Subject: 50 kW wind turbine for farm sites

Hello,

We run power systems for farms and rural workshops. We want a small wind turbine on a lattice tower that feeds a converter we already supply. We expect to put up 12 a year.

It should deliver 50 kW, three-phase at 380 V, from a wind of 11 m/s, and hold that output as the wind rises to 18 m/s. Our converter cabinet stands apart. A buried 4 x 35 mm² power cable and an 18 x 1.5 mm² control cable come up at the tower's foot, and 400 V is available for auxiliaries.

Planning rules allow a blade tip no higher than 42 m. Blades must stay 20 m above the ground, because machinery drives underneath. The feet and anything fixed to the foundation must fit a 4.4 m square.

Sites lie at the end of farm tracks. The trailer takes loads 12 m long and 2.4 m wide, and the crane lifts 2.2 t at hub height. The whole machine should weigh under 8.5 t.

Farm grids fail often. If grid or control power is lost, or the rotor runs too fast, the machine must stop by itself by two separate means, with no stored electricity. Blades must clear the tower and everything on it by 100 mm, whichever way the wind blows.

One fitter, 130 kg with tools, must be able to climb up and service the machinery without a crane. Sites are inland, wet and exposed to lightning. The tower should go 20 years without repainting.

The maker is a general machinery firm with machining, fabrication, casting, plastics, electrical and finishing capacity, in house or at regular suppliers.

Please send us a design we can build from.

Regards

The designer's answer:

**What the wind and the site demand**

- Power: 50 kW at 380 V is 76 A (50,000 / (√3 × 380)). With about 6 kW of losses, the rotor must give 56 kW.
- Thrust: I take 7 kN at rated power and 10 kN at overspeed. The second is the design case of the running machine.
- Tower foot: 10 kN × 30 m = 300 kNm.

**1. Rotor of 15 m at a hub height of 30 m**

Wind of 11 m/s carries 144 kW through a 15 m circle (½ × 1.225 × 177 × 11³), so the rotor must catch 39%. A 13 m rotor would have to catch 52%, too close to the physical limit of 59%. With the hub at 30 m the tips run between 22.5 and 37.5 m.

**2. A square tower, bolted below and welded on top**

- The feet stand 3.4 m apart over the leg heels. With wind on the diagonal, thrust puts 300 / (3.4 × √2) = 62 kN into one leg, or 21 MPa in an L130 x 12 angle. The machine's weight adds about 18 kN.
- Rolled angles have square corners, so they give both faces of a four-legged tower a flat seat for bolts. A three-legged tower would need bent angles or gussets at each node.
- Fully welded sections would save bolts, but the lowest is 3.4 m wide and the trailer takes 2.4 m. The middle one, 2.3 m over its legs and wider over its braces, leaves no room to spare. Only the top section, 1.2 m wide at its base, is welded.
- The legs come in three lengths, the longest 11.86 m.
- Crossed braces share one bolt and a spacer where they meet. Thrust puts at most 3 kN into each ground brace (10 kN / 4 / 0.88). I size them for ten times that, to leave room for gusts.

**3. Two gear stages, not a slow generator**

At 65 rpm the rotor's torque is 8.2 kNm (56,000 / 6.81).

- A direct-driven generator needs about 23 times the air-gap volume of a 1,500 rpm machine. At the same length its bore grows from 0.27 to about 1.3 m, wider than the 1.2 m nacelle.
- A single stage with a 20-tooth pinion needs a wheel of about 470 teeth, nearly 1.9 m across at module 4.
- Two stages, 87:22 and 119:20, give 23.5:1 and 1,529 rpm.

The slow wheel's teeth carry 8.2 kNm / 0.174 m = 47 kN over 110 mm of face. That calls for case-hardened 20MnCr5 with ground flanks. The stages step 392 mm sideways, so rotor and generator sit about 200 mm either side of the tower axis. The middle stays free for the hanging cables.

**4. One spring feathers all three blades**

Fixed blades that stall would limit power, but could not stop the rotor. I turn the blades instead.

- A rod through the hollow main shaft moves a crosshead, with a link and a 55 mm lever for each blade. A stroke of 76.4 mm turns them through 88°.
- The feather spring pushes with 5.4 kN at feather and 10.7 kN at working pitch.
- The 63/28 cylinder pulls 20 kN at 80 bar (2,500 mm² × 8 MPa), so oil holds the blades in the wind and loss of oil releases them.

**5. A second stop, and a trip that needs no current**

A spring-applied caliper grips a 400 mm disc on the gearbox's fast shaft. With friction of 0.4 it gives 2 × 5.5 kN × 0.165 m × 0.4 = 726 Nm, twice the rated 350 Nm. On the rotor shaft the same job would need about 17 kNm. The disc sits before the coupling, so a broken coupling does not free the rotor.

The valves dump the oil when they lose current. At 1,725 rpm a bolt on the generator's tail also flies out and opens a dump valve mechanically.

**6. Driven yaw, with a cable that may twist**

The rotor runs upwind, so a vane reading and a worm gearmotor turn the head. The worm locks itself and holds 1,750 Nm × 105/17 = 10.8 kNm. Thrust on the 0.2 m offset makes 2 kNm. Cables hang free for about 15 m, and a counter stops the head at two turns each way.

**7. Blades that miss the ladder**

The rotor plane lies 1,355 mm ahead of the tower axis. The lowest ladder bracket in the blades' path reaches about 990 mm from that axis. A feathered blade reaches 280 mm back, which leaves about 85 mm, short of the 100 mm asked for.

The blades are epoxy, reinforced with glass plies: two shells over a channel spar, on an iron root. Shells lap over 150 mm and spars are scarfed over 500 mm further out, so the two joints do not coincide.

**8. A frame that holds the alignment, and a place to stand**

The nacelle frame is a closed box of 6 mm S355. The ring pad and the bearers for gearbox and generator are faced after welding and stress relief.

The hood swings 50° away from a railed platform, which hangs on two solid 40 mm bars. If 1.5 kN stands at the outer edge and loads one bar, that adds 1,500 × 570 / 7,067 = 121 MPa at its bolt hole to the stress from the platform's own weight. Under 100 kg hangs outside the bars; even all at one bar's outer edge, it adds less than 80 MPa.

**Making, at 12 a year**

- Tower: sawn and drilled angles and laser-cut plates, hot-dip galvanised. The platform is galvanised too, so its closed tubes need vent holes.
- Frame and hub: welded plate and tube, with stock left on the seats that are machined after welding.
- Gear case, generator frame, shields, fan and blade roots: castings, with rounded corners and machined seats.
- Gears and pinion shafts: turned, hobbed, hardened and ground. Main and generator shafts: turned, milled and ground. Necks beside the fast pinion let the hob run out.
- Hood, boxes and guards: laser-cut and folded sheet. Cowl and nose cap: spun.
- Blades: moulded, then bonded.
- Bought: bearings, slewing ring, gearmotor, caliper, coupling, cylinder, power pack, switchgear, sensors, ladder.

**Order of assembly**

1. Anchor lower legs and shoes; bolt on the braces.
2. Splice on the middle legs with their braces, then the welded top section.
3. Fit the horizontal frame, the ladder and the foot box.
4. On the ground, fit yaw gear, gearbox, generator and brake to the frame.
5. Add hub, pitch gear, power pack, platform and controls; bolt on the straps past the pitch bearings.
6. Lift the nacelle and bolt up the slewing ring; fit the hood.
7. Bolt on the blades, connect cables and earth, test every stop.

**Check against the brief**

| Target | Verdict |
|---|---|
| 50 kW from 11 m/s | Missed: estimated 38 to 44 kW there, full output from about 12.5 m/s. The rotor must grow to about 17.2 m (15 × √(50 / 38)), with tips at 21.4 and 38.6 m. Its thrust at overspeed is about 13 kN (10 × 50 / 38), and tower, brake and feather spring have to be worked out again for it |
| Hold 50 kW to 18 m/s | To be tested; pitch control is provided |
| Tip under 42 m, blades above 20 m | Met: 37.5 and 22.5 m |
| 4.4 m square | Met: 3.8 m over the plates; the earth leads run inward |
| Loads 12 x 2.4 m | Met: longest leg 11.86 m, top section 1.2 m wide over its legs; the platform, with its 5.4 m lightning rod, travels separately and lying down |
| Crane 2.2 t | Met: the whole head is 1.9 t; to be weighed again with the larger rotor |
| Under 8.5 t | Met as modelled: 7.4 t. The larger rotor and any heavier legs must fit into the remaining 1.1 t |
| Two separate stops | Provided by two springs; to be tested, once each has been worked out alone at 18 m/s and at overspeed |
| 100 mm blade clearance | Missed: about 85 mm at one ladder bracket when feathered; the gap of a working blade bent by the larger rotor's 13 kN is to be tested. A longer hub neck must set the rotor plane further forward, which bends the main shaft more; how far has to be worked out for the larger rotor, whose tips pass a wider part of the tower |
| One fitter, 130 kg | Met for the hanger bars, at 1.5 kN: at most 200 MPa, where S355 of 40 mm yields at 345; the climb, floor, trapdoor and reach to the machinery are to be tested |
| Your cables and supply | Met: both buried cables have their own glands and terminals in the foot box, rated 125 A for the generator's 76 A; the auxiliaries draw 2.8 A at 400 V |
| Lightning | A path is provided from the blade tips to earth, with brushes past the main bearings and the slewing ring. The pitch bearings alone would have to carry a whole strike from blade to hub, so a flexible copper strap of 25 mm² joins each blade spindle to its hub arm, on bare metal. The 88° turn takes its ends up to 140 mm apart, and its 260 mm hang in a loop between them. What a strike still does to the bearings is to be tested |
| Wet sites | Not shown: the hood has a rubber seal and the deck's air inlets face down, but a spray test must prove that the electrics stay dry |
| 20 years without repainting | Met for the members: even the 6 mm braces get 70 µm of zinc, which at 2 µm a year lasts 35 years; the bolts' coating is to be confirmed, and must be hot-dip, as 8 µm of plated zinc would last 4 years |

Weak spots, all still open:

- One crosshead serves all blades, so if it jams only the brake is left. If that can't stop unfeathered blades, it needs a larger caliper and disc.
- Both stops share one power pack, though each has its own spring and valve. Pitch cylinder and brake must get separate drains to the tank, so that one blockage can't hold both.
- The mechanical trip turns with the generator. If the coupling breaks, only the speed sensor on the gearbox can detect overspeed. This can't stay: the gearbox must get a second speed sensor, whose own relay cuts the valves' current without the controller. The sensor's seat on the gear case, the relay's place in the control box and the wiring of both have to be worked out.
- Storm load on the parked tower is not worked out here. It must be before the tower's steel is cut, as it may ask for heavier legs and anchors as well as a larger foundation.

The model below still has the 15 m rotor, the short hub neck, only one speed sensor and no separate drains for pitch cylinder and brake. All four must be put right before it is released for building.

design.py (build123d, millimetres) builds the pieces and their assembly, and ends with product, the parts list, where each made piece names the folder of its shop programs. Its other words: bodies: what moves as one, the first standing still; joins: how the copies of a body hold; joints: a tree, each at 0 in the pose drawn; stops: copies that meet at the end of a range; loops: pins that close a linkage; couples: gears, screws, belts and cables; followers: pushed along until they touch; springs: their two ends; order: each copy with the way it comes from, and how far; show: about six seconds of the product at work; stands: false if it is held, hung or bolted down; mounted: what a wall, door or bench holds; pushed: stays until it is moved on; carries: the load of its use; yearly: how many are made in a year; spec: the ratings, loads, sizes and flows of such a product; drives: what moves each axis; tools: tool points with their payload; harnesses: wires and cables with their ends, holds and runs, cut to length; fills: oil, gas, sand, potting or vacuum in a vessel, not drawn; tolerances: datums, sizes and fits that matter, by piece. Part 1 of 7:

FILE: design.py
"""A 50 kW, three-bladed, pitch-controlled wind turbine on a 30 m lattice tower, parked with its blades feathered."""

import math

from build123d import *


# ---------------------------------------------------------------- main sizes and pose
HUB_HEIGHT = 30000
ROTOR_R = 7500
YAW = 41  # nacelle against the tower's faces
AZIMUTH = -6.5  # first blade from upright
FEATHER = 85  # tip chord from the rotor's plane
PITCH_TRAVEL = 88
YAW_TRAVEL = 720  # each way, until the cable is unwound
PRESS = 0.06  # interference of a pressed seat
SHRINK = 0.1  # interference of the gear wheels, the stator cores and the fan
TIGHT = 0.03  # interference of a bearing ring
SLIP = 0.06  # play of a spigot or sliding seat
GLUE = 0.2  # bond line
LEAD_IN = 1  # chamfer of turned edges
CAST_FILLET, CENTRE_DEPTH = 5, 5
VENT_HOLE, VENT_HOLE_END = 10, 25  # lets zinc in and air out of a closed tube

# ---------------------------------------------------------------- standard parts
HEXAGON = {6: (10, 4, 5.2), 8: (13, 5.3, 6.8), 10: (16, 6.4, 8.4), 12: (18, 7.5, 10.8), 16: (24, 10, 14.8), 20: (30, 12.5, 18), 24: (36, 15, 21.5)}  # ISO 4017, ISO 4032: flats, head, nut
CLEAR = {6: 6.6, 8: 9, 10: 11, 12: 13.5, 16: 18, 20: 22, 24: 28}
COARSE = {6: 1, 8: 1.25, 10: 1.5, 12: 1.75, 16: 2, 20: 2.5, 24: 3}
KEYS = {10: (8, 5, 3.3), 14: (9, 5.5, 3.8), 16: (10, 6, 4.3), 18: (11, 7, 4.4), 20: (12, 7.5, 4.9), 28: (16, 10, 6.4)}  # DIN 6885 by width: height, depth in the shaft, depth in the hub
KEYWAY_R, KEY_CHAMFER = 0.5, 0.6
MAIN_LOCKNUT, PITCH_LOCKNUT = (100, 130, 120, 18), (80, 105, 95, 15)  # DIN 981 KM20, KM16: thread, outside, face, width
TAB_WASHERS = {100: (142, 12), 80: (112, 10)}  # DIN 5406 MB20, MB16 by thread: over the outer tabs, width of the inner tab
TAB_T, TAB_LEAN, TAB_COUNT, TAB_SLOTS = 1.75, 25, 17, {100: (14, 4), 80: (12, 4)}  # width and depth of the slot in the shaft
MOTOR_D, MOTOR_L, MOTOR_FLANGE, MOTOR_COWL, MOTOR_FIN, MOTOR_FINS = 138, 220, (160, 12), 70, 12, 20  # IEC 60072 frame 71
LARGE_RING_EDGE, LARGE_SEAT_R = 2, 1.6  # edge of the bearings from 100 mm bore on, and the fillet that it clears
BEARINGS = {  # ISO 15: bore, outside, width, where the rings part, grams
    "23024": (120, 180, 46, 163, 4200),
    "23120": (100, 165, 52, 142, 4550),
    "22310": (50, 110, 40, 92, 1900),
    "22308": (40, 90, 33, 74, 1050),
    "22208": (40, 80, 23, 65, 520),
    "32020": (100, 150, 32, 124, 1900),
    "32016": (80, 125, 29, 106, 1300),
    "31305 DF": (25, 62, 36.5, 44, 550),
    "6312": (60, 130, 31, 82.4, 1700),
    "6310": (50, 110, 27, 69.2, 1050),
}

# ---------------------------------------------------------------- tower
TOWER_H = 29280
FOOT_W, HEAD_W = 3400, 660  # over the legs' heels
NODES = (950, 2250, 3620, 5030, 6460, 7900, 9380, 10900, 12400, 13900, 15400, 16900, 18370, 19830, 21290, 22750, 24200, 25550, 26830, 28030, 29150)
FOOT_PLATE, FOOT_T, ANCHOR_PITCH, FOOT_INSET = 400, 30, 300, 40
ANCHOR_L = {24: 70, 12: 35}  # by thread: how far the studs stand out of the foundation
LEG_ENDS = (FOOT_T, 11650, 23480, TOWER_H)
LEG_W, LEG_T = (130, 110, 100), 12
LEG_GAUGE = (92, 80, 70)  # heel to the line of brace bolts
BRACE_W, BRACE_T, BRACE_END = (70, 60, 50), 6, 35
FIRST_WELDED_BAY = 16
SPLICE_W, SPLICE_L, SPLICE_GAUGE = 120, 620, 60
SPLICE_HOLES = ((-200, -60, 60, 200), (-270, -130, 130, 270))  # staggered between the flanges
SPLICE_RELIEF = (14, 1)  # the rolled root fillet is milled out, so that the legs' heels nest: width and depth
SHOE_Z = 100  # where the lowest braces meet
SHOE_PLATE, SHOE_T, SHOE_PITCH = (160, 400), 15, 300
GIRDLE_Z, GIRDLE_W, GIRDLE_T = 14700, 60, 10  # the horizontal frame: height, angles, plates
GIRDLE_PLATE, GIRDLE_SIDE_BOLT, GIRDLE_CROSS_BOLT = 320, (250, 125), 110  # from the leg's inner corner
HEAD_PLATE, HEAD_T = 690, 20
NECK_D, NECK_T, NECK_RIBS = 440, 10, 8
YAW_FLANGE_D, YAW_FLANGE_T, SOCKET_HOLE = 630, 25, 32
LADDER_START, LADDER_LENGTHS = 500, (5880, 5880, 5880, 5880, 5400)
LADDER_BRACKETS, LADDER_GAUGE, LADDER_FOOT_T, COUPLER_L = (840, 2700, 4820), 60, 20, 200
LADDER_X, LADDER_OFF, RUNG_PITCH, RUNG_W = 400, 200, 280, 340  # ISO 14122-4: 150 mm of toe room at the braces

# ---------------------------------------------------------------- foot box
BOX_W, BOX_H, BOX_D, BOX_T = 320, 400, 180, 1.5
BOX_AT = (1440, 1330, 690)  # middle of its back
DOOR_D, DOOR_GAP = 22, 8
BOX_POST, BOX_POST_PITCH, BOX_BASE, BOX_BASE_T, BOX_ANCHOR_PITCH = 40, 200, (300, 200), 8, 140
BOX_POST_TOP = BOX_AT[2] + BOX_H / 2 - 40
BOX_HINGES, LOCK_X = (-120, 120), 120
POWER_GLAND, CONTROL_GLAND, MOTOR_GLAND, GLAND_THREAD = 40, 25, 16, 15
POWER_CABLE, CONTROL_CABLE, MOTOR_CABLE, HOSE_D = 27.5, 15.5, 8, 13  # 4 x 35, 18 x 1.5, 4 x 1.5, DN 6
CABLE_X, CABLE_FOOT_X, CLAMP_BAYS = 130, 1080, range(8, -2, -1)  # the cables run down the far face
CLAMP_REACH, CLAMP_PITCH, CLAMP_SKEW = 26, 24, 30  # brace's edge to the cables, cable to cable, the braces' mean slope
BOX_GLANDS = (((-65, 70), POWER_GLAND), ((35, 70), CONTROL_GLAND), ((110, 70), POWER_GLAND), ((-115, 135), CONTROL_GLAND))  # two tower cables, two buried cables
PANEL, PANEL_T, PANEL_STUDS, PANEL_LIFT = (280, 300), 2, (250, 270), 12
RAIL_L, SHORT_RAIL_L, LONG_RAIL_L, RAIL_H, RAIL_Y = 260, 210, 460, 7.5, -10
LARGE_TERMINAL, SMALL_TERMINAL = (16, 60, 58, 11, 29), (5.2, 48, 40, 3.4, 22)  # 35 and 2.5 mm2: pitch, length, height, mouth and its height
MOUTH_DEPTH = 2  # down to the clamp's cage
POWER_TERMINALS = (4, *LARGE_TERMINAL)
CONTROL_TERMINALS, NACELLE_TERMINALS, FIELD_TERMINALS = ((poles, *SMALL_TERMINAL) for poles in (18, 20, 4))
ISOLATOR_AT, ISOLATOR_BODY, ISOLATOR_PITCH = (60, 100), (100, 80, 70), 22  # on the right wall: height, depth
AUX_POLES, AUX_PITCH, AUX_BLOCK = 6, 9, 60  # the isolator's small poles, for the auxiliary supply and the field

# ---------------------------------------------------------------- nacelle: origin on the tower axis at hub height, +y upwind
NACELLE_X, ROTOR_X, BLADE_Y = 150, 200, 1355
SHAFT_H = 250  # IEC 60072 frame 250
DECK_Z, PAN_Z, PLATE_T = -270, -430, 6
FRAME_W, FRAME_REAR, FRAME_KNEE = 980, -545, 875
FRAME_WEBS, PAN_BEND = (-170, 240, 740), 15
WEB_TAB, WEB_TABS = 100, (-390, -195, 0, 195, 390)  # the webs' tabs stand in slots of the deck and are welded from above
NACELLE_W, NACELLE_REAR, NACELLE_FRONT = 1200, -590, 1040
SEAL_W, SEAL_H, SQUEEZE = 10, 8, 2  # height when shut, and how much higher the rubber is when free
HOOD_T, HOOD_BEND = 1.2, 5
HOOD_Z = DECK_Z + SEAL_H
HOOD_LINE = ((NACELLE_FRONT, HOOD_Z), (NACELLE_FRONT, 165), (840, 370), (-500, 470), (NACELLE_REAR, HOOD_Z))  # y, z
HOOD_BOWS, BOW_T, BOW_DEPTH, BOW_LEG = (-450, 420), 4, 65, (45, 630)
HOOD_SLOT_R, HOOD_SLOT_END = 76, 140  # the main shaft leaves by this slot as the hood swings
HOOD_OPEN, HOOD_HINGES, HOOD_LATCHES = 50, (-300, 750), (-250, 560)  # open, the hood stays short of its tipping point
HANDLE_AT, HANDLE = (150, -225), (140, 50, 12)  # y and z on the platform side; length, height, bar
HINGE_OFF, HINGE_L, HINGE_PAD = 10, 40, 20  # axis to the welded face; one knuckle; the bar under the deck
LATCH_PIVOT, KEEPER_Z = (18, -16), 50  # from the deck's upper edge
STRUT_FOOT, STRUT_HEAD_X, BOW_EYE = (-250, -235), 0, 45
STRUT_PIN, STRUT_LUG_T = (10, 12), 12  # ISO 7379, M8
VENT_X, VENT_UP, VENT_W, VENT_H = 510, 420, 130, 400
VANE_Y, VANE_POST, VANE_PAD_D, VANE_PAD_T, VANE_CABLE_HOLE = -345, 110, 80, 3, 12
DECK_HATCH = ((-160, -532), (446, -200))  # over the yaw drive
DECK_SLOT = ((-30, -38), (230, 120))  # for the tower cables
AIR_INLETS = [(x, y) for x, row in ((-395, (-330, 550, 870)), (695, (-30, 290, 870))) for y in row]  # in the deck's overhangs, out of the rain
AIR_SLOT, AIR_SLOTS = (60, 8), 20
DUCT_ENDS, DUCT_GAP, DECK_WINDOWS = (271, 378), 1.5, (((-325, 280), (-155, 372)), ((-135, 280), (35, 372)))  # the generator blows down into the frame
EXHAUST_AT, EXHAUST_SLOT, EXHAUST_SLOTS = (-100, 550), (140, 10), (20, 2)  # and out through its floor
LIFTING_EYES, EYE_Z, EYE_W, EYE_HOLE = (-505, 870), -235, 56, 22  # ears of the frame's sides that stand through the deck
BRUSH_D, BRUSH_L, BRUSH_REACH = 18, 70, 19  # M18 x 1.5 holders of the two lightning brushes; lug to track
CONTROL_DROP, CABLE_GRIP = (0, 60), 180  # the control cable hangs beside the power cable, each in a mesh grip

# ---------------------------------------------------------------- yaw gear
RING_PAD_T = 20
RACE_D, RING_BORE, RING_H, RING_STEP = 544, 472, 44.5, 11.5
RING_OUTER_PCD, RING_INNER_PCD, RING_BOLTS = 585, 498, 16
YAW_MODULE, RING_TEETH, YAW_PINION_TEETH = 6, 105, 17
YAW_SHAFT_D, YAW_PINION_W, YAW_DRIVE_PCD, YAW_DRIVE_SPIGOT = 50, 44, 215, 180
YAW_HUB_D, YAW_SHAFT_L, YAW_KEY = 80, 75, (14, 70)
YAW_DRIVE_CASE, YAW_DRIVE_FLANGE, YAW_JOURNAL_D = (290, 320), 250, 60
PAD_EAR_W, PAD_EAR_BACK = 240, 85  # the ring's pad goes on under the yaw drive
YAW_Y = -YAW_MODULE * (RING_TEETH + YAW_PINION_TEETH) / 2
RING_Z = PAN_Z - RING_PAD_T - RING_H - RING_STEP
NECK_H = HUB_HEIGHT + RING_Z - YAW_FLANGE_T - TOWER_H - HEAD_T

# ---------------------------------------------------------------- platform
FLOOR_Z, FLOOR_T = -1220, 3  # top of the floor's frame
PLATFORM_ENDS, PLATFORM_OUT = (-480, 680), 1250  # middles of the posts
POST, RAIL = 40, 30
POST_WALL, RAIL_WALL = 3, 3
RAIL_HEIGHTS, TOE_BOARD, END_RAIL_L = (590, 1090), 100, 460  # ISO 14122-3
TRAP, TRAP_LAP, TRAP_T, TRAP_OPEN = (500, 600), 15, 4, 103  # the way up from the ladder; open, the door leans on the knee rail
TRAP_HINGE_L, TRAP_KNUCKLE, TRAP_STRAP, HAND_SLOT = 400, 6, (40, 2), (120, 30)
HANGER_PAD, HANGER_BOLTS = 20, (-310, -410)
HANGER_X = NACELLE_X + FRAME_W / 2 + HANGER_PAD + POST / 2
ROD_X, ROD_OFF, ROD_D, ROD_TOP = 800, 45, 35, 4150  # lightning rod
ROD_BORE, ROD_POINT, ROD_SHANK, ROD_SPIGOT = 23, 100, 30, 20
ARM_Z, ARM_REACH, MAST_D, MAST_L = 0, 330, 40, 1100  # sensor mast

# ---------------------------------------------------------------- gearbox: origin on the rotor axis, z upwind, y up, x toward the generator
GEAR_Y = 868
SLOW_MODULE, SLOW_TEETH, SLOW_FACE = 4, (87, 22), (-22, 88)
FAST_MODULE, FAST_TEETH, FAST_FACE = 2.5, (119, 20), (-90, -30)
FAST_LEAD = 0.05  # degrees, right-handed: the fast pinion's flanks lie flat when its shaft bends under load; drawn straight
MID_X = SLOW_MODULE * sum(SLOW_TEETH) / 2
FAST_X = MID_X + FAST_MODULE * sum(FAST_TEETH) / 2
CASE_IN, CASE_OUT, CASE_WALL, CASE_BLOCK = 94, 160, 12, 60  # half widths inside and over the bosses; wall; height of the bolting blocks
CASE_ROOM = ((0, 186), (MID_X, 160), (FAST_X, 55))  # x and radius round each shaft
CASE_ENDS, SUMP_Z = (-223, 486), -215
CASE_BOLTS, CASE_BOLT_Z, CASE_BOLT_DEPTH, COVER_SCREW_DEPTH = (-125, 125, 318, 464), 134, 40, 28
CASE_FLANGE_T, CASE_DOWELS, DOWEL = 18, ((-210, 60), (472, -60)), (8, 30)
CASE_FEET, CASE_FOOT_W, CASE_FOOT_T = (-188, 434), 90, 28
SLOW_PINION, FAST_PINION = (SLOW_FACE[0] - 2, SLOW_FACE[1] + 2), (FAST_FACE[0] - 1, FAST_FACE[1] + 1)
FAST_SEAT, FAST_SHAFT_D, FAST_NECK_D, HOB_RUN_OUT = 118, 50, 42, 22  # the fast shaft is necked only where the hob runs out
FAST_NECKS = ((FAST_PINION[0] - HOB_RUN_OUT, FAST_PINION[0]), (FAST_PINION[1], FAST_PINION[1] + HOB_RUN_OUT))
NECK_R, SEAT_R = 2, 0.8  # fillets beside the pinions, and at the shoulders of ground seats
COVER_T, MAIN_COVER_T, COVER_RIB = 15, 25, (145, 153, 5)  # rib of a front cover: from, to, height
END_PLAY = 0.4  # between each front bearing's outer ring and its cover
COVERS = {"main": (218, 192, 6), "middle": (156, 134, 4), "fast": (136, 114, 4)}  # rear covers: outside, bolt circle, screws
MAIN_BOSS_D, BOSS_PAD, SIGHT_PAD = 230, 204, 226
INSPECTION_D, INSPECTION_HOLE, INSPECTION_T, INSPECTION_SCREWS = 130, 80, 12, (106, 20)  # the lid on top, which is also the filler; its screws' pitch and depth
SHAFT_FLANGE_D, SHAFT_FLANGE, HUB_SPIGOT, HUB_PCD, HUB_BOLTS = 265, (182, 207), 140, 220, 12
MAIN_END, MAIN_BORE, FAST_END = -190, 40, -293
SIGHT_Y, DRAIN_Y = -30, -195  # 18 litres reach the glass; both wheels and the lowest rollers of all six bearings dip
SENSOR_D, OIL_SENSOR_AT, TOP_PORTS_Z, TOOTH_GAP = 18, (-160, -55), 25, 1.5  # M18; y and z on the end wall; speed sensor and breather beside the middle

# ---------------------------------------------------------------- brake and coupling: y in the nacelle
DISC_D, DISC_Y, DISC_T, DISC_HUB, DISC_NECKS = 400, 650, 12, (640, 690), (100, 70)
CALIPER_R, CALIPER_PINS, BRAKE_LIFT = 165, ((-85, 235), (85, 235)), 2
GUIDE_PIN, CALIPER_FLOAT = (20, 80), (2, 6)  # ISO 7379, M16; room for the caliper to lift its fixed pad, and to follow that pad's wear
GUIDE_SLOT = 21  # the caliper's second guide is a slot, so that it slides whatever the pins' exact distance
LOCK_R, LOCK_PIN_D, LOCK_THREAD, LOCK_HOLES, LOCK_TRAVEL = 100, 20, 30, 6, 14  # the rotor lock's pin goes into the brake disc
FAST_PHASE = AZIMUTH * SLOW_TEETH[0] / SLOW_TEETH[1] * FAST_TEETH[0] / FAST_TEETH[1]
COUPLING_D, COUPLING_HUB, COUPLING_GAP = 120, 65, 30
GENERATOR_X = ROTOR_X - FAST_X

# ---------------------------------------------------------------- generator: z is the nacelle's y
FRAME_ENDS, FRAME_D, FRAME_WALL = (-110, 370), 450, 12
SHIELD_D, SHIELD_SPIGOT, SHIELD_PCD, SHIELD_SCREWS, SHIELD_T = 470, 420, 446, 4, 14
SHIELD_RIM, FRAME_FLANGE, SHIELD_SCREW_DEPTH = 6, 28, 21
FEET_X, FEET_Y, FOOT_L, GENERATOR_FOOT_HOLE = 203, (-75, 236), 68, 24  # IEC 60072 frame 250 S: 406 x 311
CORE, STATOR_D, STATOR_BORE, STATOR_OVERHANG, AIR_GAP = (-20, 180), 400, 270, 60, 1.5
STATOR_SLOTS = (36, 12, 138, 164)  # count, width, from and to radius
POLE_W, POLE_ROOT, POLE_NECK, SHOE_W, POLE_COIL_H, FIRST_POLE = 80, 60, 105, 144, 40, 135
FAN_Z, OUTLET, OUTLET_W, OUTLETS = 270, (274, 336), 130, (210, 250, 290, 330)  # the outlets look down, into the duct
FAN_D, FAN_HUB, FAN_BORE, FAN_DEPTH, FAN_T, FAN_BLADES, DRAFT = 380, 104, 70, 62, 8, 9, 1.5
DRIVE_SEAT, TAIL_SEAT = 355, -95  # shoulders of the two bearings
TAIL_FLOAT, WAVE_SPRING = 3, (99, 109, 0.6, 4, 0.3)  # room behind the tail bearing; its spring: bore, outside, strip, waves, squeeze
EXCITER, EXCITER_D, EXCITER_BORE, EXCITER_POLES = (-230, -190), 240, 150, 6
EXCITER_SLOTS = (18, 8, 52, 71)
STATOR_WIRE, FIELD_WIRE = (8, 1.4, 10, 76), (210, 1.8, 1, 13)  # turns in a slot or on a pole, wire, strands, amps
EXCITER_WIRE, EXCITER_FIELD_WIRE = (18, 1.6, 1, 11), (140, 1, 1, 4)
RECTIFIER_Z, GENERATOR_TAIL = -290, -365
COWL_D, COWL_END, COWL_T, COWL_HOLE = 390, -335, 2, 36
COWL_SLOTS, SPUN_RADII = (14, 20, 152, 90, 10), (10, 6)  # count in a row, pitch, row to row, length, width; the mandrel's nose and foot
TERMINAL_BOX, TERMINAL_Z, TERMINAL_PAD, TERMINAL_SCREWS = (260, 330, 90), -170, 240, ((-60, -50), (60, -50))
TERMINAL_PAD_W, FRAME_EARTH = 220, (95, -50)  # the earth screw goes through the box's floor into the frame
LEAD_HOLE = 36  # the stator's and the exciter's leads pass into the terminal box
LEAD_SLOT = (62, 8, 18, 196, -160)  # the pole coils' leads pass under the tail bearing: on diameter, width, depth, length, middle
TRIP_Z, TRIP_D, TRIP_THROW, TRIP_GAP = -385, 80, 5, 2
TRIP_SPRING = (1.2, 11.4, 48, 28, 10)  # wire, outside, free and fitted length, coils; it lifts at 1725 rpm
TRIP_TAIL, TRIP_SPRING_SEAT, TRIP_SEAT = -34, 8, 14  # along the bolt, from the shaft's axis
TRIP_POCKET, TRIP_STOP = 12, TRIP_SPRING_SEAT - TRIP_SPRING[3] + TRIP_THROW  # the spring's bore; its mouth stops the bolt's nut
TRIP_SCREWS = ((70, 14), (105, -14))

# ---------------------------------------------------------------- hub and pitch gear: origin where the blade axes meet
BARREL_D, BARREL_T, BARREL = 300, 16, (-100, 110)
HUB_NECK_D, HUB_PLATE_T, HUB_FLANGE_T, GUSSET_T = 170, 25, 20, 20
HUB_FACE = GEAR_Y + SHAFT_FLANGE[1] - BLADE_Y
NOSE_RING_D, NOSE_RING_T, NOSE_PCD, NOSE_SCREWS, NOSE_L, NOSE_TIP_D = 365, 12, 338, 3, 140, 245
ARM_D, ARM, COLLAR_D = 170, (120, 425), 240
INNER_SEAT, OUTER_SEAT = 179, 380  # shoulders of the pitch bearings
NIPPLE_R = 340
STRUT_R, HUB_STRUT, HUB_STRUT_L = 224, (70, 50, 8), 530
BLADE_FLANGE_D, BLADE_FACE, BLADE_SPIGOT, BLADE_PCD, BLADE_BOLTS = 385, 462, 290, 340, 12
STRAP_TURN, STRAP_Z, STRAP_HOLE, STRAP_L = 64, (411, 445), 18, 260  # lightning strap: its lug on the arm, midway in the blade's turn; heights on arm and spindle; depth of the M8 holes; length
LEVER_R, LEVER_T, CRANK, SPINDLE_END_D, SPINDLE_END_L = 93, 25, 55, 50, 39
LEVER_EAR, LEVER_SLIT, PINCH_X = (48, 80), 4, -35  # the lever is slit, and a bolt pinches it onto the spindle
LINK_L, LINK_T, LINK_OFF, PIN_D, PIN_L = 100, 15.5, 48, 16, 16
CROSSHEAD_T, CROSSHEAD_D = 30, 200
PITCH_ROD_D, BUSH_L = 30, 40
CRANK_Y, CRANK_X = CRANK * math.sin(math.radians(PITCH_TRAVEL / 2)), CRANK * math.cos(math.radians(PITCH_TRAVEL / 2))
STROKE = round(2 * CRANK_Y, 1)
LINK_LEAN = math.degrees(math.asin((LINK_OFF - CRANK_X) / LINK_L))
CROSSHEAD_Y = round(CRANK_Y + LINK_L * math.cos(math.radians(LINK_LEAN)), 1) - CROSSHEAD_T / 2
SPRING_SEAT = HUB_FACE + 15
FEATHER_SPRING = (17, 120, 465, CROSSHEAD_Y - SPRING_SEAT, 11)  # wire, outside, free and fitted length, coils; 5.4 kN at feather, 10.7 kN at working pitch
SWIVEL_Y, SWIVEL_END = 650, 554  # y in the nacelle: the bearing's front, the cap's rear
SWIVEL_D, GREASE_ROOM = 85, 12
CAP_FLOOR, CAP_FLATS = 26, (55, 16)
LANTERN_D, LANTERN_WALL, LANTERN_WINDOW, LANTERN_END, CYLINDER_PCD = 140, 8, (150, 70), 454, 106
LANTERN_FLANGE_T, CYLINDER_PLATE_T, CYLINDER_SPIGOT, CYLINDER_L = 10, 15, 50, 165

# ---------------------------------------------------------------- blade: z from the rotor axis, x from the nose to the tail of the tip section
ROOT_D, ROOT_FLANGE_T = 230, 55
SHELL_START, ROOT_END, SHOULDER_R, TIP_START = 700, 950, 1800, 7400
SHELL_LAP, SPAR_SCARF, SCARF_EDGE = (3980, 4130), (4200, 4700), 2.5  # shells and spar are moulded in two lengths, and bonded in long, staggered laps
JOGGLE, TONGUES = 30, ((0.04, 0.19), (0.52, 0.85))  # run of a step in the laminate; the lap's tongues as shares of the way from nose to tail
CHORD, THICKNESS, TWIST = (440, 400), (160, 60), 6  # at the shoulder and at the tip
PITCH_AXIS, SUCTION_SHARE = 0.3, 0.62  # of the chord; of the thickness
ROOT_SKIN, SKIN = 9, 2.3  # the laminate over the root, and from the shoulder on
ROOT_BORE, STUB_BORE, STUB_BLEND = 216, 200, (630, 685)
SPAR_START, SPAR_W, SPAR_AFT, SPAR_T = 1200, 110, 12, 3
SPAR_LIPS, SPAR_DRAFT = (17, 2), 1.5
RECEPTOR_AT, RECEPTOR_D, RECEPTOR_L, CONDUCTOR_AFT = (80, -1.5), 10, 140, 95  # takes the lightning at the tip; its lead behind the blade's axis
TIP_DRAINS, TIP_DRAIN_D = ((-70, -1.5), (110, -1.5)), 6  # they vent the blade and drain it on each side of the spar

# ---------------------------------------------------------------- units on the deck
UNIT_LIFT, UNIT_BEARER_W = 12, 28
PACK_AT, PACK_BOLTS = (530, 480), (200, 370)
PACK_VALVES, PRESSURE_SWITCH, VALVE_TOP = ((-85, -129), (-85, -92), (-85, -55)), (-85, -18), 330  # pitch feed, pitch hold, brake
TANK_H, MANIFOLD_TOP, PUMP_AT, ACCUMULATOR = 180, 260, (-30, 80), (-15, -90, 325)
TANK_FITTINGS = (((85, -125), 45, 35), ((85, 110), 60, 60))  # filler and return filter: place, diameter, height
PACK_FRONT = (((-45, 225), 14, (20, 40)), ((-45, 225), 63, (40, 68)), ((-115, 235), 22, (20, 55)), ((0, 130), 40, (110, 128)), ((0, 22), 20, (110, 128)))  # gauge, relief valve, level glass, drain
TERMINAL_INLET, TERMINAL_RAIL_X, FIELD_TERMINALS_Y = 38, -45, 60  # in the generator's terminal box
TERMINAL_GLANDS = ((0, POWER_GLAND), (FIELD_TERMINALS_Y, MOTOR_GLAND))
HOSE_CLAMPS, HOSE_PITCH, HOSE_H = ((262, 170), (262, -120)), 20, 17
CABLE_RAIL_X, CABLE_RAIL_T, CABLE_RAIL_W = 375, 5, 14
CABLE_BARS, CABLE_POSTS, CABLE_RISERS, RISER_TOP = (-252, -192), (-140, 75, 485), (290, 680), 102  # z of the bars for signals and for the pump; y of the short and the tall posts
RISER_TIES = (-130, -24, 82)

# ---------------------------------------------------------------- guards
SHROUD_T, SHROUD_FOOT = 2, 34  # sheet and feet of the two guards
COUPLING_GUARD_R, COUPLING_GUARD = 70, (398, 644)
PINION_GUARD_W, PINION_GUARD_H, PINION_GUARD_BACK, PINION_GUARD_BOLT, RING_GAP = 260, 96, 100, 40, 5

# ---------------------------------------------------------------- sensors and their cables
SOCKET_L = 12  # IEC 61076-2-101, M12
STOP_AT, STOP_TRAVEL, STOP_BODY = (-380, -350), 4, 32  # y and z on the frame's side, toward the platform
HOOD_SWITCH_AT, HOOD_SWITCH_L, HOOD_SWITCH_GAP, SWITCH_LUG = (-385, -235), 65, 3, 28  # y and z; its face to the hood's wall, and to its lug
LUG_TAB, TAB_PLAY = 40, 0.2
COUNTER, COUNTER_BOLTS, YAW_DRIVE_H, YAW_SHAFT_TOP = (70, 80, 70), 92, 195, 150
THERMISTOR, PROBE_HEAD = (14, 6, 3), 30
ANEMOMETER_INLET = (700, -430)
SIGNAL_CABLES = {"2x0.34": 4.6, "3x0.34": 4.7, "4x0.34": 5.2, "2x0.75": 5.6, "3x0.34 screened": 5.2, "3x0.34 screened robot": 5.2}
TIE_HOLE, TIE_SPAN = 7, 20  # a cable tie passes through two holes, or through one and round an edge
HATCH_TIES, SWITCH_TIE, GLAND_TIE = [(x, -194) for x in (330, 230, 130, -15, -160, -300)], (540, -385), (560, -430)  # in the deck
TIES_ALONG_X, TIES_ALONG_Y = (*HATCH_TIES, SWITCH_TIE, GLAND_TIE), ((452, -335), (452, -235))
BOW_TIES, LEG_TIES, TIE_INSET = (-90, -230, -370, -500), (-130, -250, -370, -610), 24  # along the hood's bow and down its leg

# ---------------------------------------------------------------- control box: origin in the middle of its back, x upwind, y up, z toward the lid
CONTROL_BOX, CONTROL_AT, CONTROL_SCREWS = (600, 500, 150), (470, -60), ((-250, 250), (35, 100))
LID_D, LID_SQUEEZE = 20, 0.5
CONTROL_PANEL, CONTROL_STUDS, CONTROL_PANEL_Y = (570, 410), (540, 380), 35
CONTROL_ROWS = (135, -60)  # switchgear; terminals and controller
DUCT_W, DUCT_H, DUCT_L, DUCT_ROWS, DUCT_SLOT = 25, 60, 510, (45, 222), (10, 20)  # slots: width and pitch
DEVICE_H, DEVICE_SHOULDER, DEVICE_NOSE, DEVICE_MOUTH_Z = 90, 44, 45, 22  # DIN 43880
DEVICES = {  # place on the rail, width, depth, terminals at each end and their pitch
    "Main breaker": (-190, 72, 68, 4, 18),
    "Yaw breaker": (-125, 45, 76, 3, 14),
    "Yaw contactor": (-52, 90, 86, 6, 14),
    "Pump breaker": (21, 45, 76, 3, 14),
    "Pump contactor": (71, 45, 86, 5, 8.5),
    "Power supply": (140, 70, 60, 4, 7.5),
    "Safety relay": (200, 36, 95, 4, 7.5),
}
NACELLE_TERMINALS_X, CONTROL_TERMINALS_X, BOARD_X = -168, -48, 122
NACELLE_CABLES = {"Hood switch": SIGNAL_CABLES["4x0.34"], "Stop button": SIGNAL_CABLES["4x0.34"], "Yaw": MOTOR_CABLE, "Field": MOTOR_CABLE, "Pump": MOTOR_CABLE}  # four terminals each
ENTRY, ENTRY_Y, POWER_ENTRY_X = (200, 30), -210, -128  # the openings for the two cable entry plates
CONTROL_EARTH, SMALL_LUG_T = (-3, -210), 0.8

# ---------------------------------------------------------------- controller
BOARD, BOARD_R, BOARD_T, BOARD_LIFT, BOARD_TERMINALS_Y, FIELD_PITCH = (200, 107), 2, 1.6, 12, 46, 18
CARRIER_RIBS = (-40, -20, 0, 22, 40)  # clear of the pins
PANEL_PORTS = {  # terminal blocks on the upper edge: x and nets
    "supply": (85, ("+24V", "0V")),
    "relay": (62, ("+24V_SENSE", "0V", "+24V_FUSED", "+24V_SAFE")),
    "pump": (40, ("PUMP", "0V")),
    "yaw": (12, ("YAW_CW", "YAW_CCW", "0V")),
    "tower": (-32, ("+24V_SENSE", "0V", "READY", "FAULT", "RUN")),
    "hood": (-66, ("+24V_SENSE", "0V")),
    "winding": (-85, ("WINDING", "0V")),
}
FIELD_PORTS = {  # terminal blocks along the lower edge: the cable, and its nets by the pins of its M12 plug
    "anemometer": ("3x0.34 screened", {1: "+24V_SENSE", 2: "WIND", 3: "0V"}),
    "vane": ("3x0.34 screened robot", {1: "+24V_SENSE", 2: "VANE", 3: "0V"}),
    "twist": ("3x0.34", {1: "+24V_SENSE", 2: "TWIST_CW", 4: "TWIST_CCW"}),
    "oil": ("2x0.34", {1: "OIL", 3: "0V"}),
    "speed": ("3x0.34 screened", {1: "+24V_SENSE", 4: "SPEED", 3: "0V"}),
    "stroke": ("3x0.34 screened", {1: "+24V_SENSE", 2: "STROKE", 3: "0V"}),
    "feed valve": ("2x0.75", {4: "PITCH_FEED", 3: "0V"}),
    "hold valve": ("2x0.75", {4: "PITCH_HOLD", 3: "0V"}),
    "brake valve": ("2x0.75", {4: "BRAKE", 3: "0V"}),
    "pressure": ("2x0.34", {1: "+24V_SENSE", 4: "PRESSURE"}),
}
FIELD_X = {port: FIELD_PITCH * (k - (len(FIELD_PORTS) - 1) / 2) for k, port in enumerate(FIELD_PORTS)}
PORT_REFS = {port: f"J{k}" for k, port in enumerate([*PANEL_PORTS, *FIELD_PORTS], 1)}
VALVE_AMPS, CONTACTOR_AMPS = 0.75, 0.17


# ================================================================ sketches and features that many pieces share
UP = (Align.CENTER, Align.CENTER, Align.MIN)
DOWN = (Align.CENTER, Align.CENTER, Align.MAX)
TOWARD_Y = Plane((0, 0, 0), (-1, 0, 0), (0, 1, 0))


def polar(r, degrees):
    return r * math.cos(math.radians(degrees)), r * math.sin(math.radians(degrees))


def circle_of(d, count, start=0):
    return [polar(d / 2, start + 360 * k / count) for k in range(count)]


def corners(w, h):
    return [(x * w / 2, y * h / 2) for x in (-1, 1) for y in (-1, 1)]


def outline(points, plane=Plane.XY):
    with BuildSketch(plane, mode=Mode.PRIVATE) as sketch:
        turning = sum(a[0] * b[1] - a[1] * b[0] for a, b in zip(points, [*points[1:], points[0]]))
        Polygon(*(points if turning > 0 else points[::-1]), align=None)
    return sketch.sketch


def step_points(start, outside, inside=None):
    """Half section of a round piece, anticlockwise. Each (diameter, z) runs on from the step before it up to z."""
    points = []
    for steps in (outside, inside or [(0, outside[-1][1])]):
        heights = [start, *(z for _, z in steps)]
        side = [(d / 2, z) for k, (d, _) in enumerate(steps) for z in heights[k:k + 2]]
        points += side[::-1] if points else side
    return points


def stepped(start, outside, inside=None):
    return outline(step_points(start, outside, inside), Plane.XZ)


def turned(start, outside, inside=None, lead=LEAD_IN, radii=(), sharp=()):
    """A stepped round piece with a chamfer on each edge that has room for one, but for the (diameter, z) in sharp; radii gives (diameter, z, radius) of the rounded shoulders."""
    points = [Vector(p) for p in step_points(start, outside, inside)]
    sides = [(b, b - a, c - b) for a, b, c in zip([points[-1], *points], points, [*points[1:], points[0]])]
    edges = [p for p, before, after in sides if p.X and before.cross(after).Z > 0 and min(before.length, after.length) > 2 * lead]
    with BuildSketch(Plane.XZ, mode=Mode.PRIVATE) as half:
        Polygon(*points, align=None)
        if lead:
            chamfer([half.vertices().sort_by_distance(p)[0] for p in edges if (2 * p.X, p.Y) not in sharp], lead)
        for d, z, radius in radii:
            fillet(half.vertices().sort_by_distance((d / 2, z, 0))[0], radius)
    revolve(half.sketch, Axis.Z)


def shoulders(steps, radii):
    """(diameter, z, radius) of the inside corner between each step and the next."""
    return [(min(d, onward), z, r) for (d, z), (onward, _), r in zip(steps, steps[1:], radii)]


def block(x, y, z, mode=Mode.ADD):
    """A box between two values on each axis."""
    with Locations((sum(x) / 2, sum(y) / 2, sum(z) / 2)):
        Box(abs(x[1] - x[0]), abs(y[1] - y[0]), abs(z[1] - z[0]), mode=mode)


def boss(points, d, span, plane=Plane.XY, mode=Mode.ADD):
    """Cylinders at points of a plane, between two heights over it."""
    with Locations(*[plane.location * Pos(x, y, min(span)) for x, y in points]):
        Cylinder(d / 2, abs(span[1] - span[0]), align=UP, mode=mode)


def drill(points, d, span, plane=Plane.XY):
    boss(points, d, span, plane, Mode.SUBTRACT)


def shaft_slot(d, width, depth, length, z, r=0):
    """A milled slot on the +x side of a shaft; r is the radius round its floor."""
    with BuildPart(mode=Mode.PRIVATE) as slot:
        with BuildSketch(Plane.YZ.offset(d / 2 - depth)):
            with Locations((0, z)):
                SlotOverall(length, width, rotation=90)
        extrude(amount=depth + 1)
        if r:
            fillet(slot.edges().group_by(Axis.X)[0], r)
    add(slot.part, mode=Mode.SUBTRACT)


def key_seat(d, width, length, z, r=0):
    """DIN 6885."""
    shaft_slot(d, width, KEYS[width][1], length, z, r)


def centre_holes(start, end):
    """DIN 332, for turning and grinding between centres."""
    with Locations(Pos(0, 0, start), Pos(0, 0, end) * Rot(180, 0, 0)):
        Cone(CENTRE_DEPTH * math.tan(math.radians(30)), 0, CENTRE_DEPTH, align=UP, mode=Mode.SUBTRACT)


def keyway(d, width, span):
    """A DIN 6885 keyway on the +x side of a bore."""
    with BuildSketch(Plane.XY.offset(span[0]), mode=Mode.PRIVATE) as section:
        RectangleRounded(d / 2 + KEYS[width][2], width, KEYWAY_R, align=(Align.MIN, Align.CENTER))
    extrude(section.sketch, span[1] - span[0], mode=Mode.SUBTRACT)


def angle_section(w, t):
    return [(0, 0), (w, 0), (w, t), (t, t), (t, w), (0, w)]


def gear_outline(module, teeth, phase=0):
    """Involute teeth of 20 degrees, thinned by 0.05 modules for backlash; the first tooth points along +x turned by phase."""
    pressure = math.radians(20)
    pitch = module * teeth / 2
    base, tip, root = pitch * math.cos(pressure), pitch + module, pitch - 1.25 * module

    def half(r):
        roll = math.acos(min(base / r, 1))
        return math.degrees((math.pi / 2 - 0.05) / teeth + math.tan(pressure) - pressure - math.tan(roll) + roll)

    low = max(base, root)
    spread = half(low) + math.degrees(0.24 * module / root) * (root < base)  # a pinion's flanks run out into the root
    radii = [low + (tip - low) * f for f in (0, 0.15, 0.5, 1)]
    edges = []
    for k in range(teeth):
        a = phase + 360 * k / teeth
        rising, falling = ([Vector(polar(r, a + side * half(r))) for r in radii] for side in (-1, 1))
        foot, heel, onward = polar(root, a - spread), polar(root, a + spread), polar(root, a + 360 / teeth - spread)
        edges += [Edge.make_spline(rising), Edge.make_three_point_arc(rising[-1], polar(tip, a), falling[-1]), Edge.make_spline(falling), Edge.make_line(heel, onward)]
        if root < base:
            edges += [Edge.make_tangent_arc(flank[0], -flank[0], end) for flank, end in ((rising, foot), (falling, heel))]
    with BuildSketch(mode=Mode.PRIVATE) as sketch:
        add(Face(Wire(edges)))
    return sketch.sketch


def cut_teeth(module, teeth, span, phase=0):
    """The gaps of a pinion that is hobbed on its shaft; they run out through the fillets on both sides."""
    with BuildSketch(Plane.XY.offset(span[0] - NECK_R), mode=Mode.PRIVATE) as gaps:
        Circle(module * (teeth + 3) / 2)
        add(gear_outline(module, teeth, phase), mode=Mode.SUBTRACT)
    extrude(gaps.sketch, span[1] - span[0] + 2 * NECK_R, mode=Mode.SUBTRACT)


def bent_strip(points, t, r, plane):
    """Section of a bent sheet. The points run anticlockwise along its outside; r is the inner radius."""
    path = [Vector(p) for p in points]
    inward = [Vector(-(b - a).Y, (b - a).X).normalized() for a, b in zip(path, path[1:])]
    inner = [p + (m + n) * (t / (1 + m.dot(n))) for p, m, n in zip(path, [inward[0], *inward], [*inward, inward[-1]])]
    with BuildSketch(mode=Mode.PRIVATE) as sketch:
        Polygon(*path, *inner[::-1], align=None)
        for a, b, m, n in zip(path[1:], inner[1:], inward, inward[1:]):
            for corner, radius in zip((a, b) if m.cross(n).Z > 0 else (b, a), (r + t, r)):
                fillet(sketch.vertices().sort_by_distance(corner)[0], radius)
    return plane * sketch.sketch


def tray(w, h, depth, t):
    """A sheet on z = 0 with four sides folded up at a radius of one thickness, and relieved corners."""
    for across, along, plane in ((w, h, Plane.XZ), (h, w, Plane.YZ)):
        section = bent_strip([(-across / 2, depth), (-across / 2, 0), (across / 2, 0), (across / 2, depth)], t, t, plane)
        extrude(section, along / 2 - 3 * t, both=True)
    for side in (-1, 1):
        block((side * w / 2, side * (w / 2 - t)), (-h / 2, h / 2), (3 * t, depth))
        block((-w / 2 + t + 0.5, w / 2 - t - 0.5), (side * h / 2, side * (h / 2 - t)), (3 * t, depth))


def m12_socket(points, z, plane=Plane.XY):
    """IEC 61076-2-101, standing on a height over a plane."""
    boss(points, 12, (z - 1, z + SOCKET_L), plane)
    drill(points, 9, (z + SOCKET_L - 9, z + SOCKET_L), plane)


def flange_motor(plane):
    """IEC 60072 frame 71, B5, standing on a plane: flange, finned case and fan cowl."""
    boss([(0, 0)], MOTOR_FLANGE[0], (0, MOTOR_FLANGE[1]), plane)
    boss([(0, 0)], MOTOR_D - 2 * MOTOR_FIN, (0, MOTOR_L - MOTOR_COWL), plane)
    with Locations(plane.offset(2 * MOTOR_FLANGE[1]).location):
        with PolarLocations(MOTOR_D / 2 - MOTOR_FIN, MOTOR_FINS):
            Box(2 * MOTOR_FIN - 4, 3, MOTOR_L - MOTOR_COWL, align=UP)
    cowl = [(0, MOTOR_L - MOTOR_COWL), (MOTOR_D / 2, MOTOR_L - MOTOR_COWL), (MOTOR_D / 2, MOTOR_L - MOTOR_FIN), (MOTOR_D / 2 - MOTOR_FIN, MOTOR_L), (0, MOTOR_L)]
    revolve(plane.location * outline(cowl, Plane.XZ), Axis(plane.origin, plane.z_dir))


def tie_holes(along_x, along_y):
    return [(x + u, y + v) for ties, turn in ((along_x, 90), (along_y, 0)) for x, y in ties for u, v in circle_of(TIE_SPAN, 2, turn)]


def rail_foot(half):
    """IEC 60715: two hooks behind the rail's lips, whose face is z = 0."""
    block((-half, half), (-22, 22), (-4, 0))
    block((-half, half), (-17.6, 17.6), (-1.1, 0), Mode.SUBTRACT)
    block((-half, half), (-15.5, 15.5), (-4, 0), Mode.SUBTRACT)


# ================================================================ standard parts
def make_bolt(d, length):
    flats, head, _ = HEXAGON[d]
    with BuildPart() as bolt:
        with BuildSketch():
            RegularPolygon(flats / 2, 6, major_radius=False)
        extrude(amount=head)
        Cylinder(d / 2, length, align=DOWN)
    return bolt.part


def make_nut(d):
    """ISO 7040, with the collar of its locking insert."""
    flats, _, height = HEXAGON[d]
    with BuildPart() as nut:
        with BuildSketch():
            RegularPolygon(flats / 2, 6, major_radius=False)
        extrude(amount=height)
        with Locations((0, 0, height)):
            Cone(0.47 * flats, 0.4 * flats, 0.3 * d, align=UP)
        Hole(d / 2)
    return nut.part


def make_stud(d):
    with BuildPart() as stud:
        Cylinder(d / 2, ANCHOR_L[d], align=DOWN)
    return stud.part


def make_dowel(d, length):
    with BuildPart() as dowel:
        turned(0, [(d, length)], lead=0.5)
    return dowel.part


def make_grease_nipple():
    """DIN 71412 A, M8 x 1."""
    with BuildPart() as nipple:
        with BuildSketch():
            RegularPolygon(4.5, 6, major_radius=False)
        extrude(amount=3)
        turned(-5.5, [(8, 0), (4.8, 6), (6.5, 10)], lead=0.4)
    return nipple.part


def make_sheet_screw():
    with BuildPart() as screw:
        revolve(outline([(0, -9.5), (0.4, -9.5), (2.1, -6.1), (2.1, 0), (4, 0), (4, 2), (2.6, 3.5), (0, 3.5)], Plane.XZ), Axis.Z)
        with Locations(Pos(0, 0, 3.5), Pos(0, 0, 3.5) * Rot(0, 0, 90)):
            Box(4, 1, 1.9, align=DOWN, mode=Mode.SUBTRACT)
    return screw.part


def make_ring(bore, outside, width):
    """A washer, tube, shaft seal or the room of a coil spring."""
    with BuildPart() as ring:
        Cylinder(outside / 2, width, align=UP)
        Hole(bore / 2)
    return ring.part


def make_sleeve(bore, outside, width, lead=LEAD_IN):
    """A turned spacer or bush."""
    with BuildPart() as sleeve:
        turned(0, [(outside, width)], [(bore, width)], lead)
    return sleeve.part


def make_bearing_ring(number, seat, play):
    """From its seat to the raceway, which is a sphere in the spherical roller bearings and a groove in the ball bearings."""
    _, _, width, shoulder, _ = BEARINGS[number]
    edge = (shoulder + play) / 2
    with BuildPart() as ring:
        with BuildSketch(Plane.XZ) as half:
            with BuildLine():
                Polyline((edge, 0), (seat / 2, 0), (seat / 2, width), (edge, width))
                if number.startswith("2"):
                    ThreePointArc((edge, 0), (math.hypot(edge, width / 2), width / 2), (edge, width))
                elif number.startswith("6"):
                    groove = ThreePointArc((edge, width / 4), (edge - width / 8, width / 2), (edge, 3 * width / 4))
                    Line((edge, 0), groove @ 0)
                    Line(groove @ 1, (edge, width))
                else:
                    Line((edge, 0), (edge, width))
            make_face()
            chamfer(half.vertices().filter_by_position(Axis.X, seat / 2 - 1, seat / 2 + 1), LARGE_RING_EDGE if BEARINGS[number][0] >= 100 else LEAD_IN)
        revolve(axis=Axis.Z)
    return ring.part


def make_inner_ring(number):
    """With its rollers; balls go with the outer ring."""
    return make_bearing_ring(number, BEARINGS[number][0], 0)


def make_outer_ring(number):
    return make_bearing_ring(number, BEARINGS[number][1], 0.1)


def make_swivel_ring(outer):
    """Both cups, or both cones with their rollers, of a matched pair face to face."""
    bore, outside, width, waist, _ = BEARINGS["31305 DF"]
    seat, race = (outside / 2, waist / 2 + 0.05) if outer else (bore / 2, waist / 2)
    rim = race + (width / 2 - 4) * math.tan(math.radians(28))
    with BuildPart() as ring:
        revolve(outline([(seat, 0), (rim, 0), (race, width / 2 - 4), (race, width / 2 + 4), (rim, width), (seat, width)], Plane.XZ), Axis.Z)
    return ring.part


def make_key(width, length):
    """DIN 6885 A, lying along z with its underside on x = 0."""
    with BuildPart() as key:
        with BuildSketch(Plane.YZ):
            SlotOverall(length, width, rotation=90)
        extrude(amount=KEYS[width][0])
        chamfer(key.edges().filter_by(Axis.X, reverse=True), KEY_CHAMFER)
    return key.part


def make_locknut(thread, outside, face, width):
    """DIN 981; its narrow face, on top, bears on the bearing."""
    with BuildPart() as nut:
        revolve(outline([(thread / 2, 0), (outside / 2, 0), (outside / 2, width - 3), (face / 2, width), (thread / 2, width)], Plane.XZ), Axis.Z)
        with PolarLocations(outside / 2, 4):
            Box(8, 10, width, align=UP, mode=Mode.SUBTRACT)
    return nut.part


def make_tab_washer(thread, outside, face, _):
    """DIN 5406, on top of its nut: the inner tab lies in the shaft's slot, the outer ones lean away from the bearing, and one of them is bent into the nut's slot."""
    over, tab = TAB_WASHERS[thread]
    bore, drop = thread / 2 + 0.1, (over - face) / 2 * math.tan(math.radians(TAB_LEAN))
    with BuildPart() as washer:
        revolve(outline([(bore, 0), (face / 2, 0), (over / 2, -drop), (over / 2, TAB_T - drop), (face / 2, TAB_T), (bore, TAB_T)], Plane.XZ), Axis.Z)
        with PolarLocations(face / 2 + 1, TAB_COUNT, 180 / TAB_COUNT):
            Box(over - face, math.pi * outside / TAB_COUNT - 8, 20, align=(Align.MIN, Align.CENTER, Align.CENTER), mode=Mode.SUBTRACT)
        block((outside / 2 - 1, over), (-8, 8), (-10, 10), Mode.SUBTRACT)
        block((outside / 2 - 1 - TAB_T, outside / 2 - 1), (-3.5, 3.5), (-8, -0.5))
        block((thread / 2 - 3.5, thread / 2 + 1), (-tab / 2, tab / 2), (0, TAB_T))
    return washer.part


def make_gland(thread, cable, mesh=0):
    """EN 62444, with its thread pointing to -z; a wire mesh of that length carries a hanging cable."""
    with BuildPart() as gland:
        with BuildSketch():
            RegularPolygon(thread / 2 + 3, 6, major_radius=False)
        extrude(amount=8)
        revolve(stepped(-GLAND_THREAD, [(thread, 0), (thread + 2, 32)]), Axis.Z)
        fillet(gland.edges().sort_by(Axis.Z)[-1], 4)
        boss([(0, 0)], cable + 4, (0, 32 + mesh))
        Hole(cable / 2)
    return gland.part


def make_gland_nut(thread):
    with BuildPart() as nut:
        with BuildSketch():
            RegularPolygon(thread / 2 + 3, 6, major_radius=False)
        extrude(amount=5)
        Hole(thread / 2)
    return nut.part


def make_hinge_pin_half():
    """Weld-on hinge along z, tapped for its pin. Both leaves face +x; the fixed one lies at -y."""
    with BuildPart() as half:
        Cylinder(7, HINGE_L, align=DOWN)
        extrude(outline([(0, 0), (0, -7), (HINGE_OFF - 3, -22), (HINGE_OFF, -22), (HINGE_OFF, -4)]), -HINGE_L)
        Hole(3, 16)
    return half.part


def make_hinge_socket_half():
    with BuildPart() as half:
        Cylinder(7, HINGE_L - 0.2, align=UP)
        extrude(outline([(0, 0), (0, 7), (HINGE_OFF - 3, 18), (HINGE_OFF, 18), (HINGE_OFF, 4)]), HINGE_L - 0.2)
        Hole(4.02)
    return half.part


def make_shoulder_screw(d, length, thread, head):
    """ISO 7379; its shoulder seats on z = 0. Thread and head are (diameter, length)."""
    with BuildPart() as screw:
        revolve(stepped(-thread[1], [(thread[0], 0), (d - SLIP, length), (head[0], length + head[1])]), Axis.Z)
        with BuildSketch(Plane.XY.offset(length + head[1])):
            RegularPolygon(d / 4, 6, major_radius=False)
        extrude(amount=-0.55 * head[1], mode=Mode.SUBTRACT)
    return screw.part


def make_square_tube(side, wall, length, vents=None):
    """vents: the plane that faces the way of the wall with a vent hole near each end."""
    with BuildPart() as tube:
        with BuildSketch():
            RectangleRounded(side, side, 2 * wall)
            RectangleRounded(side - 2 * wall, side - 2 * wall, wall, mode=Mode.SUBTRACT)
        extrude(amount=length)
        if vents:
            drill([(0, VENT_HOLE_END), (0, length - VENT_HOLE_END)], VENT_HOLE, (0, side), vents)
    return tube.part


# ================================================================ tower
TAPER = (FOOT_W - HEAD_W) / 2 / TOWER_H
LEG_SLANT = math.sqrt(1 + 2 * TAPER**2)
LEG = Pos(-FOOT_W / 2, -FOOT_W / 2) * Location((0, 0, 0), (-1, 1, 0), math.degrees(math.atan(TAPER * math.sqrt(2))))  # the near left leg: z along its heel
FACE = Plane((0, -FOOT_W / 2, 0), (1, 0, 0), (0, -1, TAPER)).location  # the near face: y up its slope, z outward
FLANGES = (Plane.XZ, Plane((0, 0, 0), (0, -1, 0), (-1, 0, 0)))  # a leg's two outer faces
QUARTERS = [Rot(0, 0, 90 * k) for k in range(4)]
FACES = [quarter * FACE for quarter in QUARTERS]
BAYS = range(len(NODES) - 1)
LADDER_LEG = 2
LADDER_STARTS = [LADDER_START + sum(LADDER_LENGTHS[:k]) for k in range(len(LADDER_LENGTHS))]
LADDER_FEET = [(LADDER_GAUGE, z) for z in LADDER_BRACKETS]
LADDER_BOLTS = [start + at for start in LADDER_STARTS for at in LADDER_BRACKETS]
GIRDLE_HALF = round(FOOT_W / 2 - TAPER * (GIRDLE_Z + GIRDLE_T) - LEG_T - 0.15, 1)  # to the inner corners of the legs


def section_at(z):
    return sum(z > end for end in LEG_ENDS[1:-1])


def along_leg(z):
    return round(z * LEG_SLANT)

def node(k):
    """The bolt of a node on the left leg, in the face's plane."""
    spot = (FACE.inverse() * LEG * Pos(LEG_GAUGE[section_at(NODES[k])], 0, along_leg(NODES[k]))).position
    return Vector(spot.X, spot.Y)


def brace_line(bay):
    """Lower bolt, crossing and upper bolt of the outer brace, which rises to the right. Bay -1 is the V at the ground."""
    top = Vector(-node(bay + 1).X, node(bay + 1).Y)
    low = node(bay) if bay >= 0 else Vector(0, SHOE_Z)
    return low, low + (top - low) * (low.X / (low.X - top.X)), top


def flange_holes(heights, gauge):
    """Points on a leg's two outer faces."""
    return [(FLANGES[0], [(gauge, z) for z in heights[0]]), (FLANGES[1], [(-gauge, z) for z in heights[1]])]


def make_leg(section, ladder=False):
    """The ends that stand on the foot plate and under the head plate are sawn level."""
    start, end = (along_leg(z) for z in LEG_ENDS[section:section + 2])
    nodes = [along_leg(z) - start for z in NODES[:FIRST_WELDED_BAY + 1] if section_at(z) == section]
    splices = [[along_leg(z) + at - start for z in LEG_ENDS[1:-1] for at in row if start < along_leg(z) + at < end] for row in SPLICE_HOLES]
    below, above = 20 * (section == 0), 20 * (section == 2)
    level = (LEG * Pos(0, 0, start)).inverse()
    with BuildPart() as leg:
        extrude(outline(angle_section(LEG_W[section], LEG_T), Plane.XY.offset(-below)), below + end - start + above)
        if below:
            split(bisect_by=Plane(level * Pos(0, 0, FOOT_T)), keep=Keep.TOP)
        if above:
            split(bisect_by=Plane(level * Pos(0, 0, TOWER_H)), keep=Keep.BOTTOM)
        for face, points in flange_holes((nodes, nodes), LEG_GAUGE[section]):
            drill(points, CLEAR[16], (-LEG_T, 0), face)
        for face, points in flange_holes(splices, SPLICE_GAUGE):
            drill(points, CLEAR[20], (-LEG_T, 0), face)
        if ladder:
            drill([(LADDER_GAUGE, z - start) for z in LADDER_BOLTS if start < z < end], CLEAR[16], (-LEG_T, 0), FLANGES[0])
    return leg.part
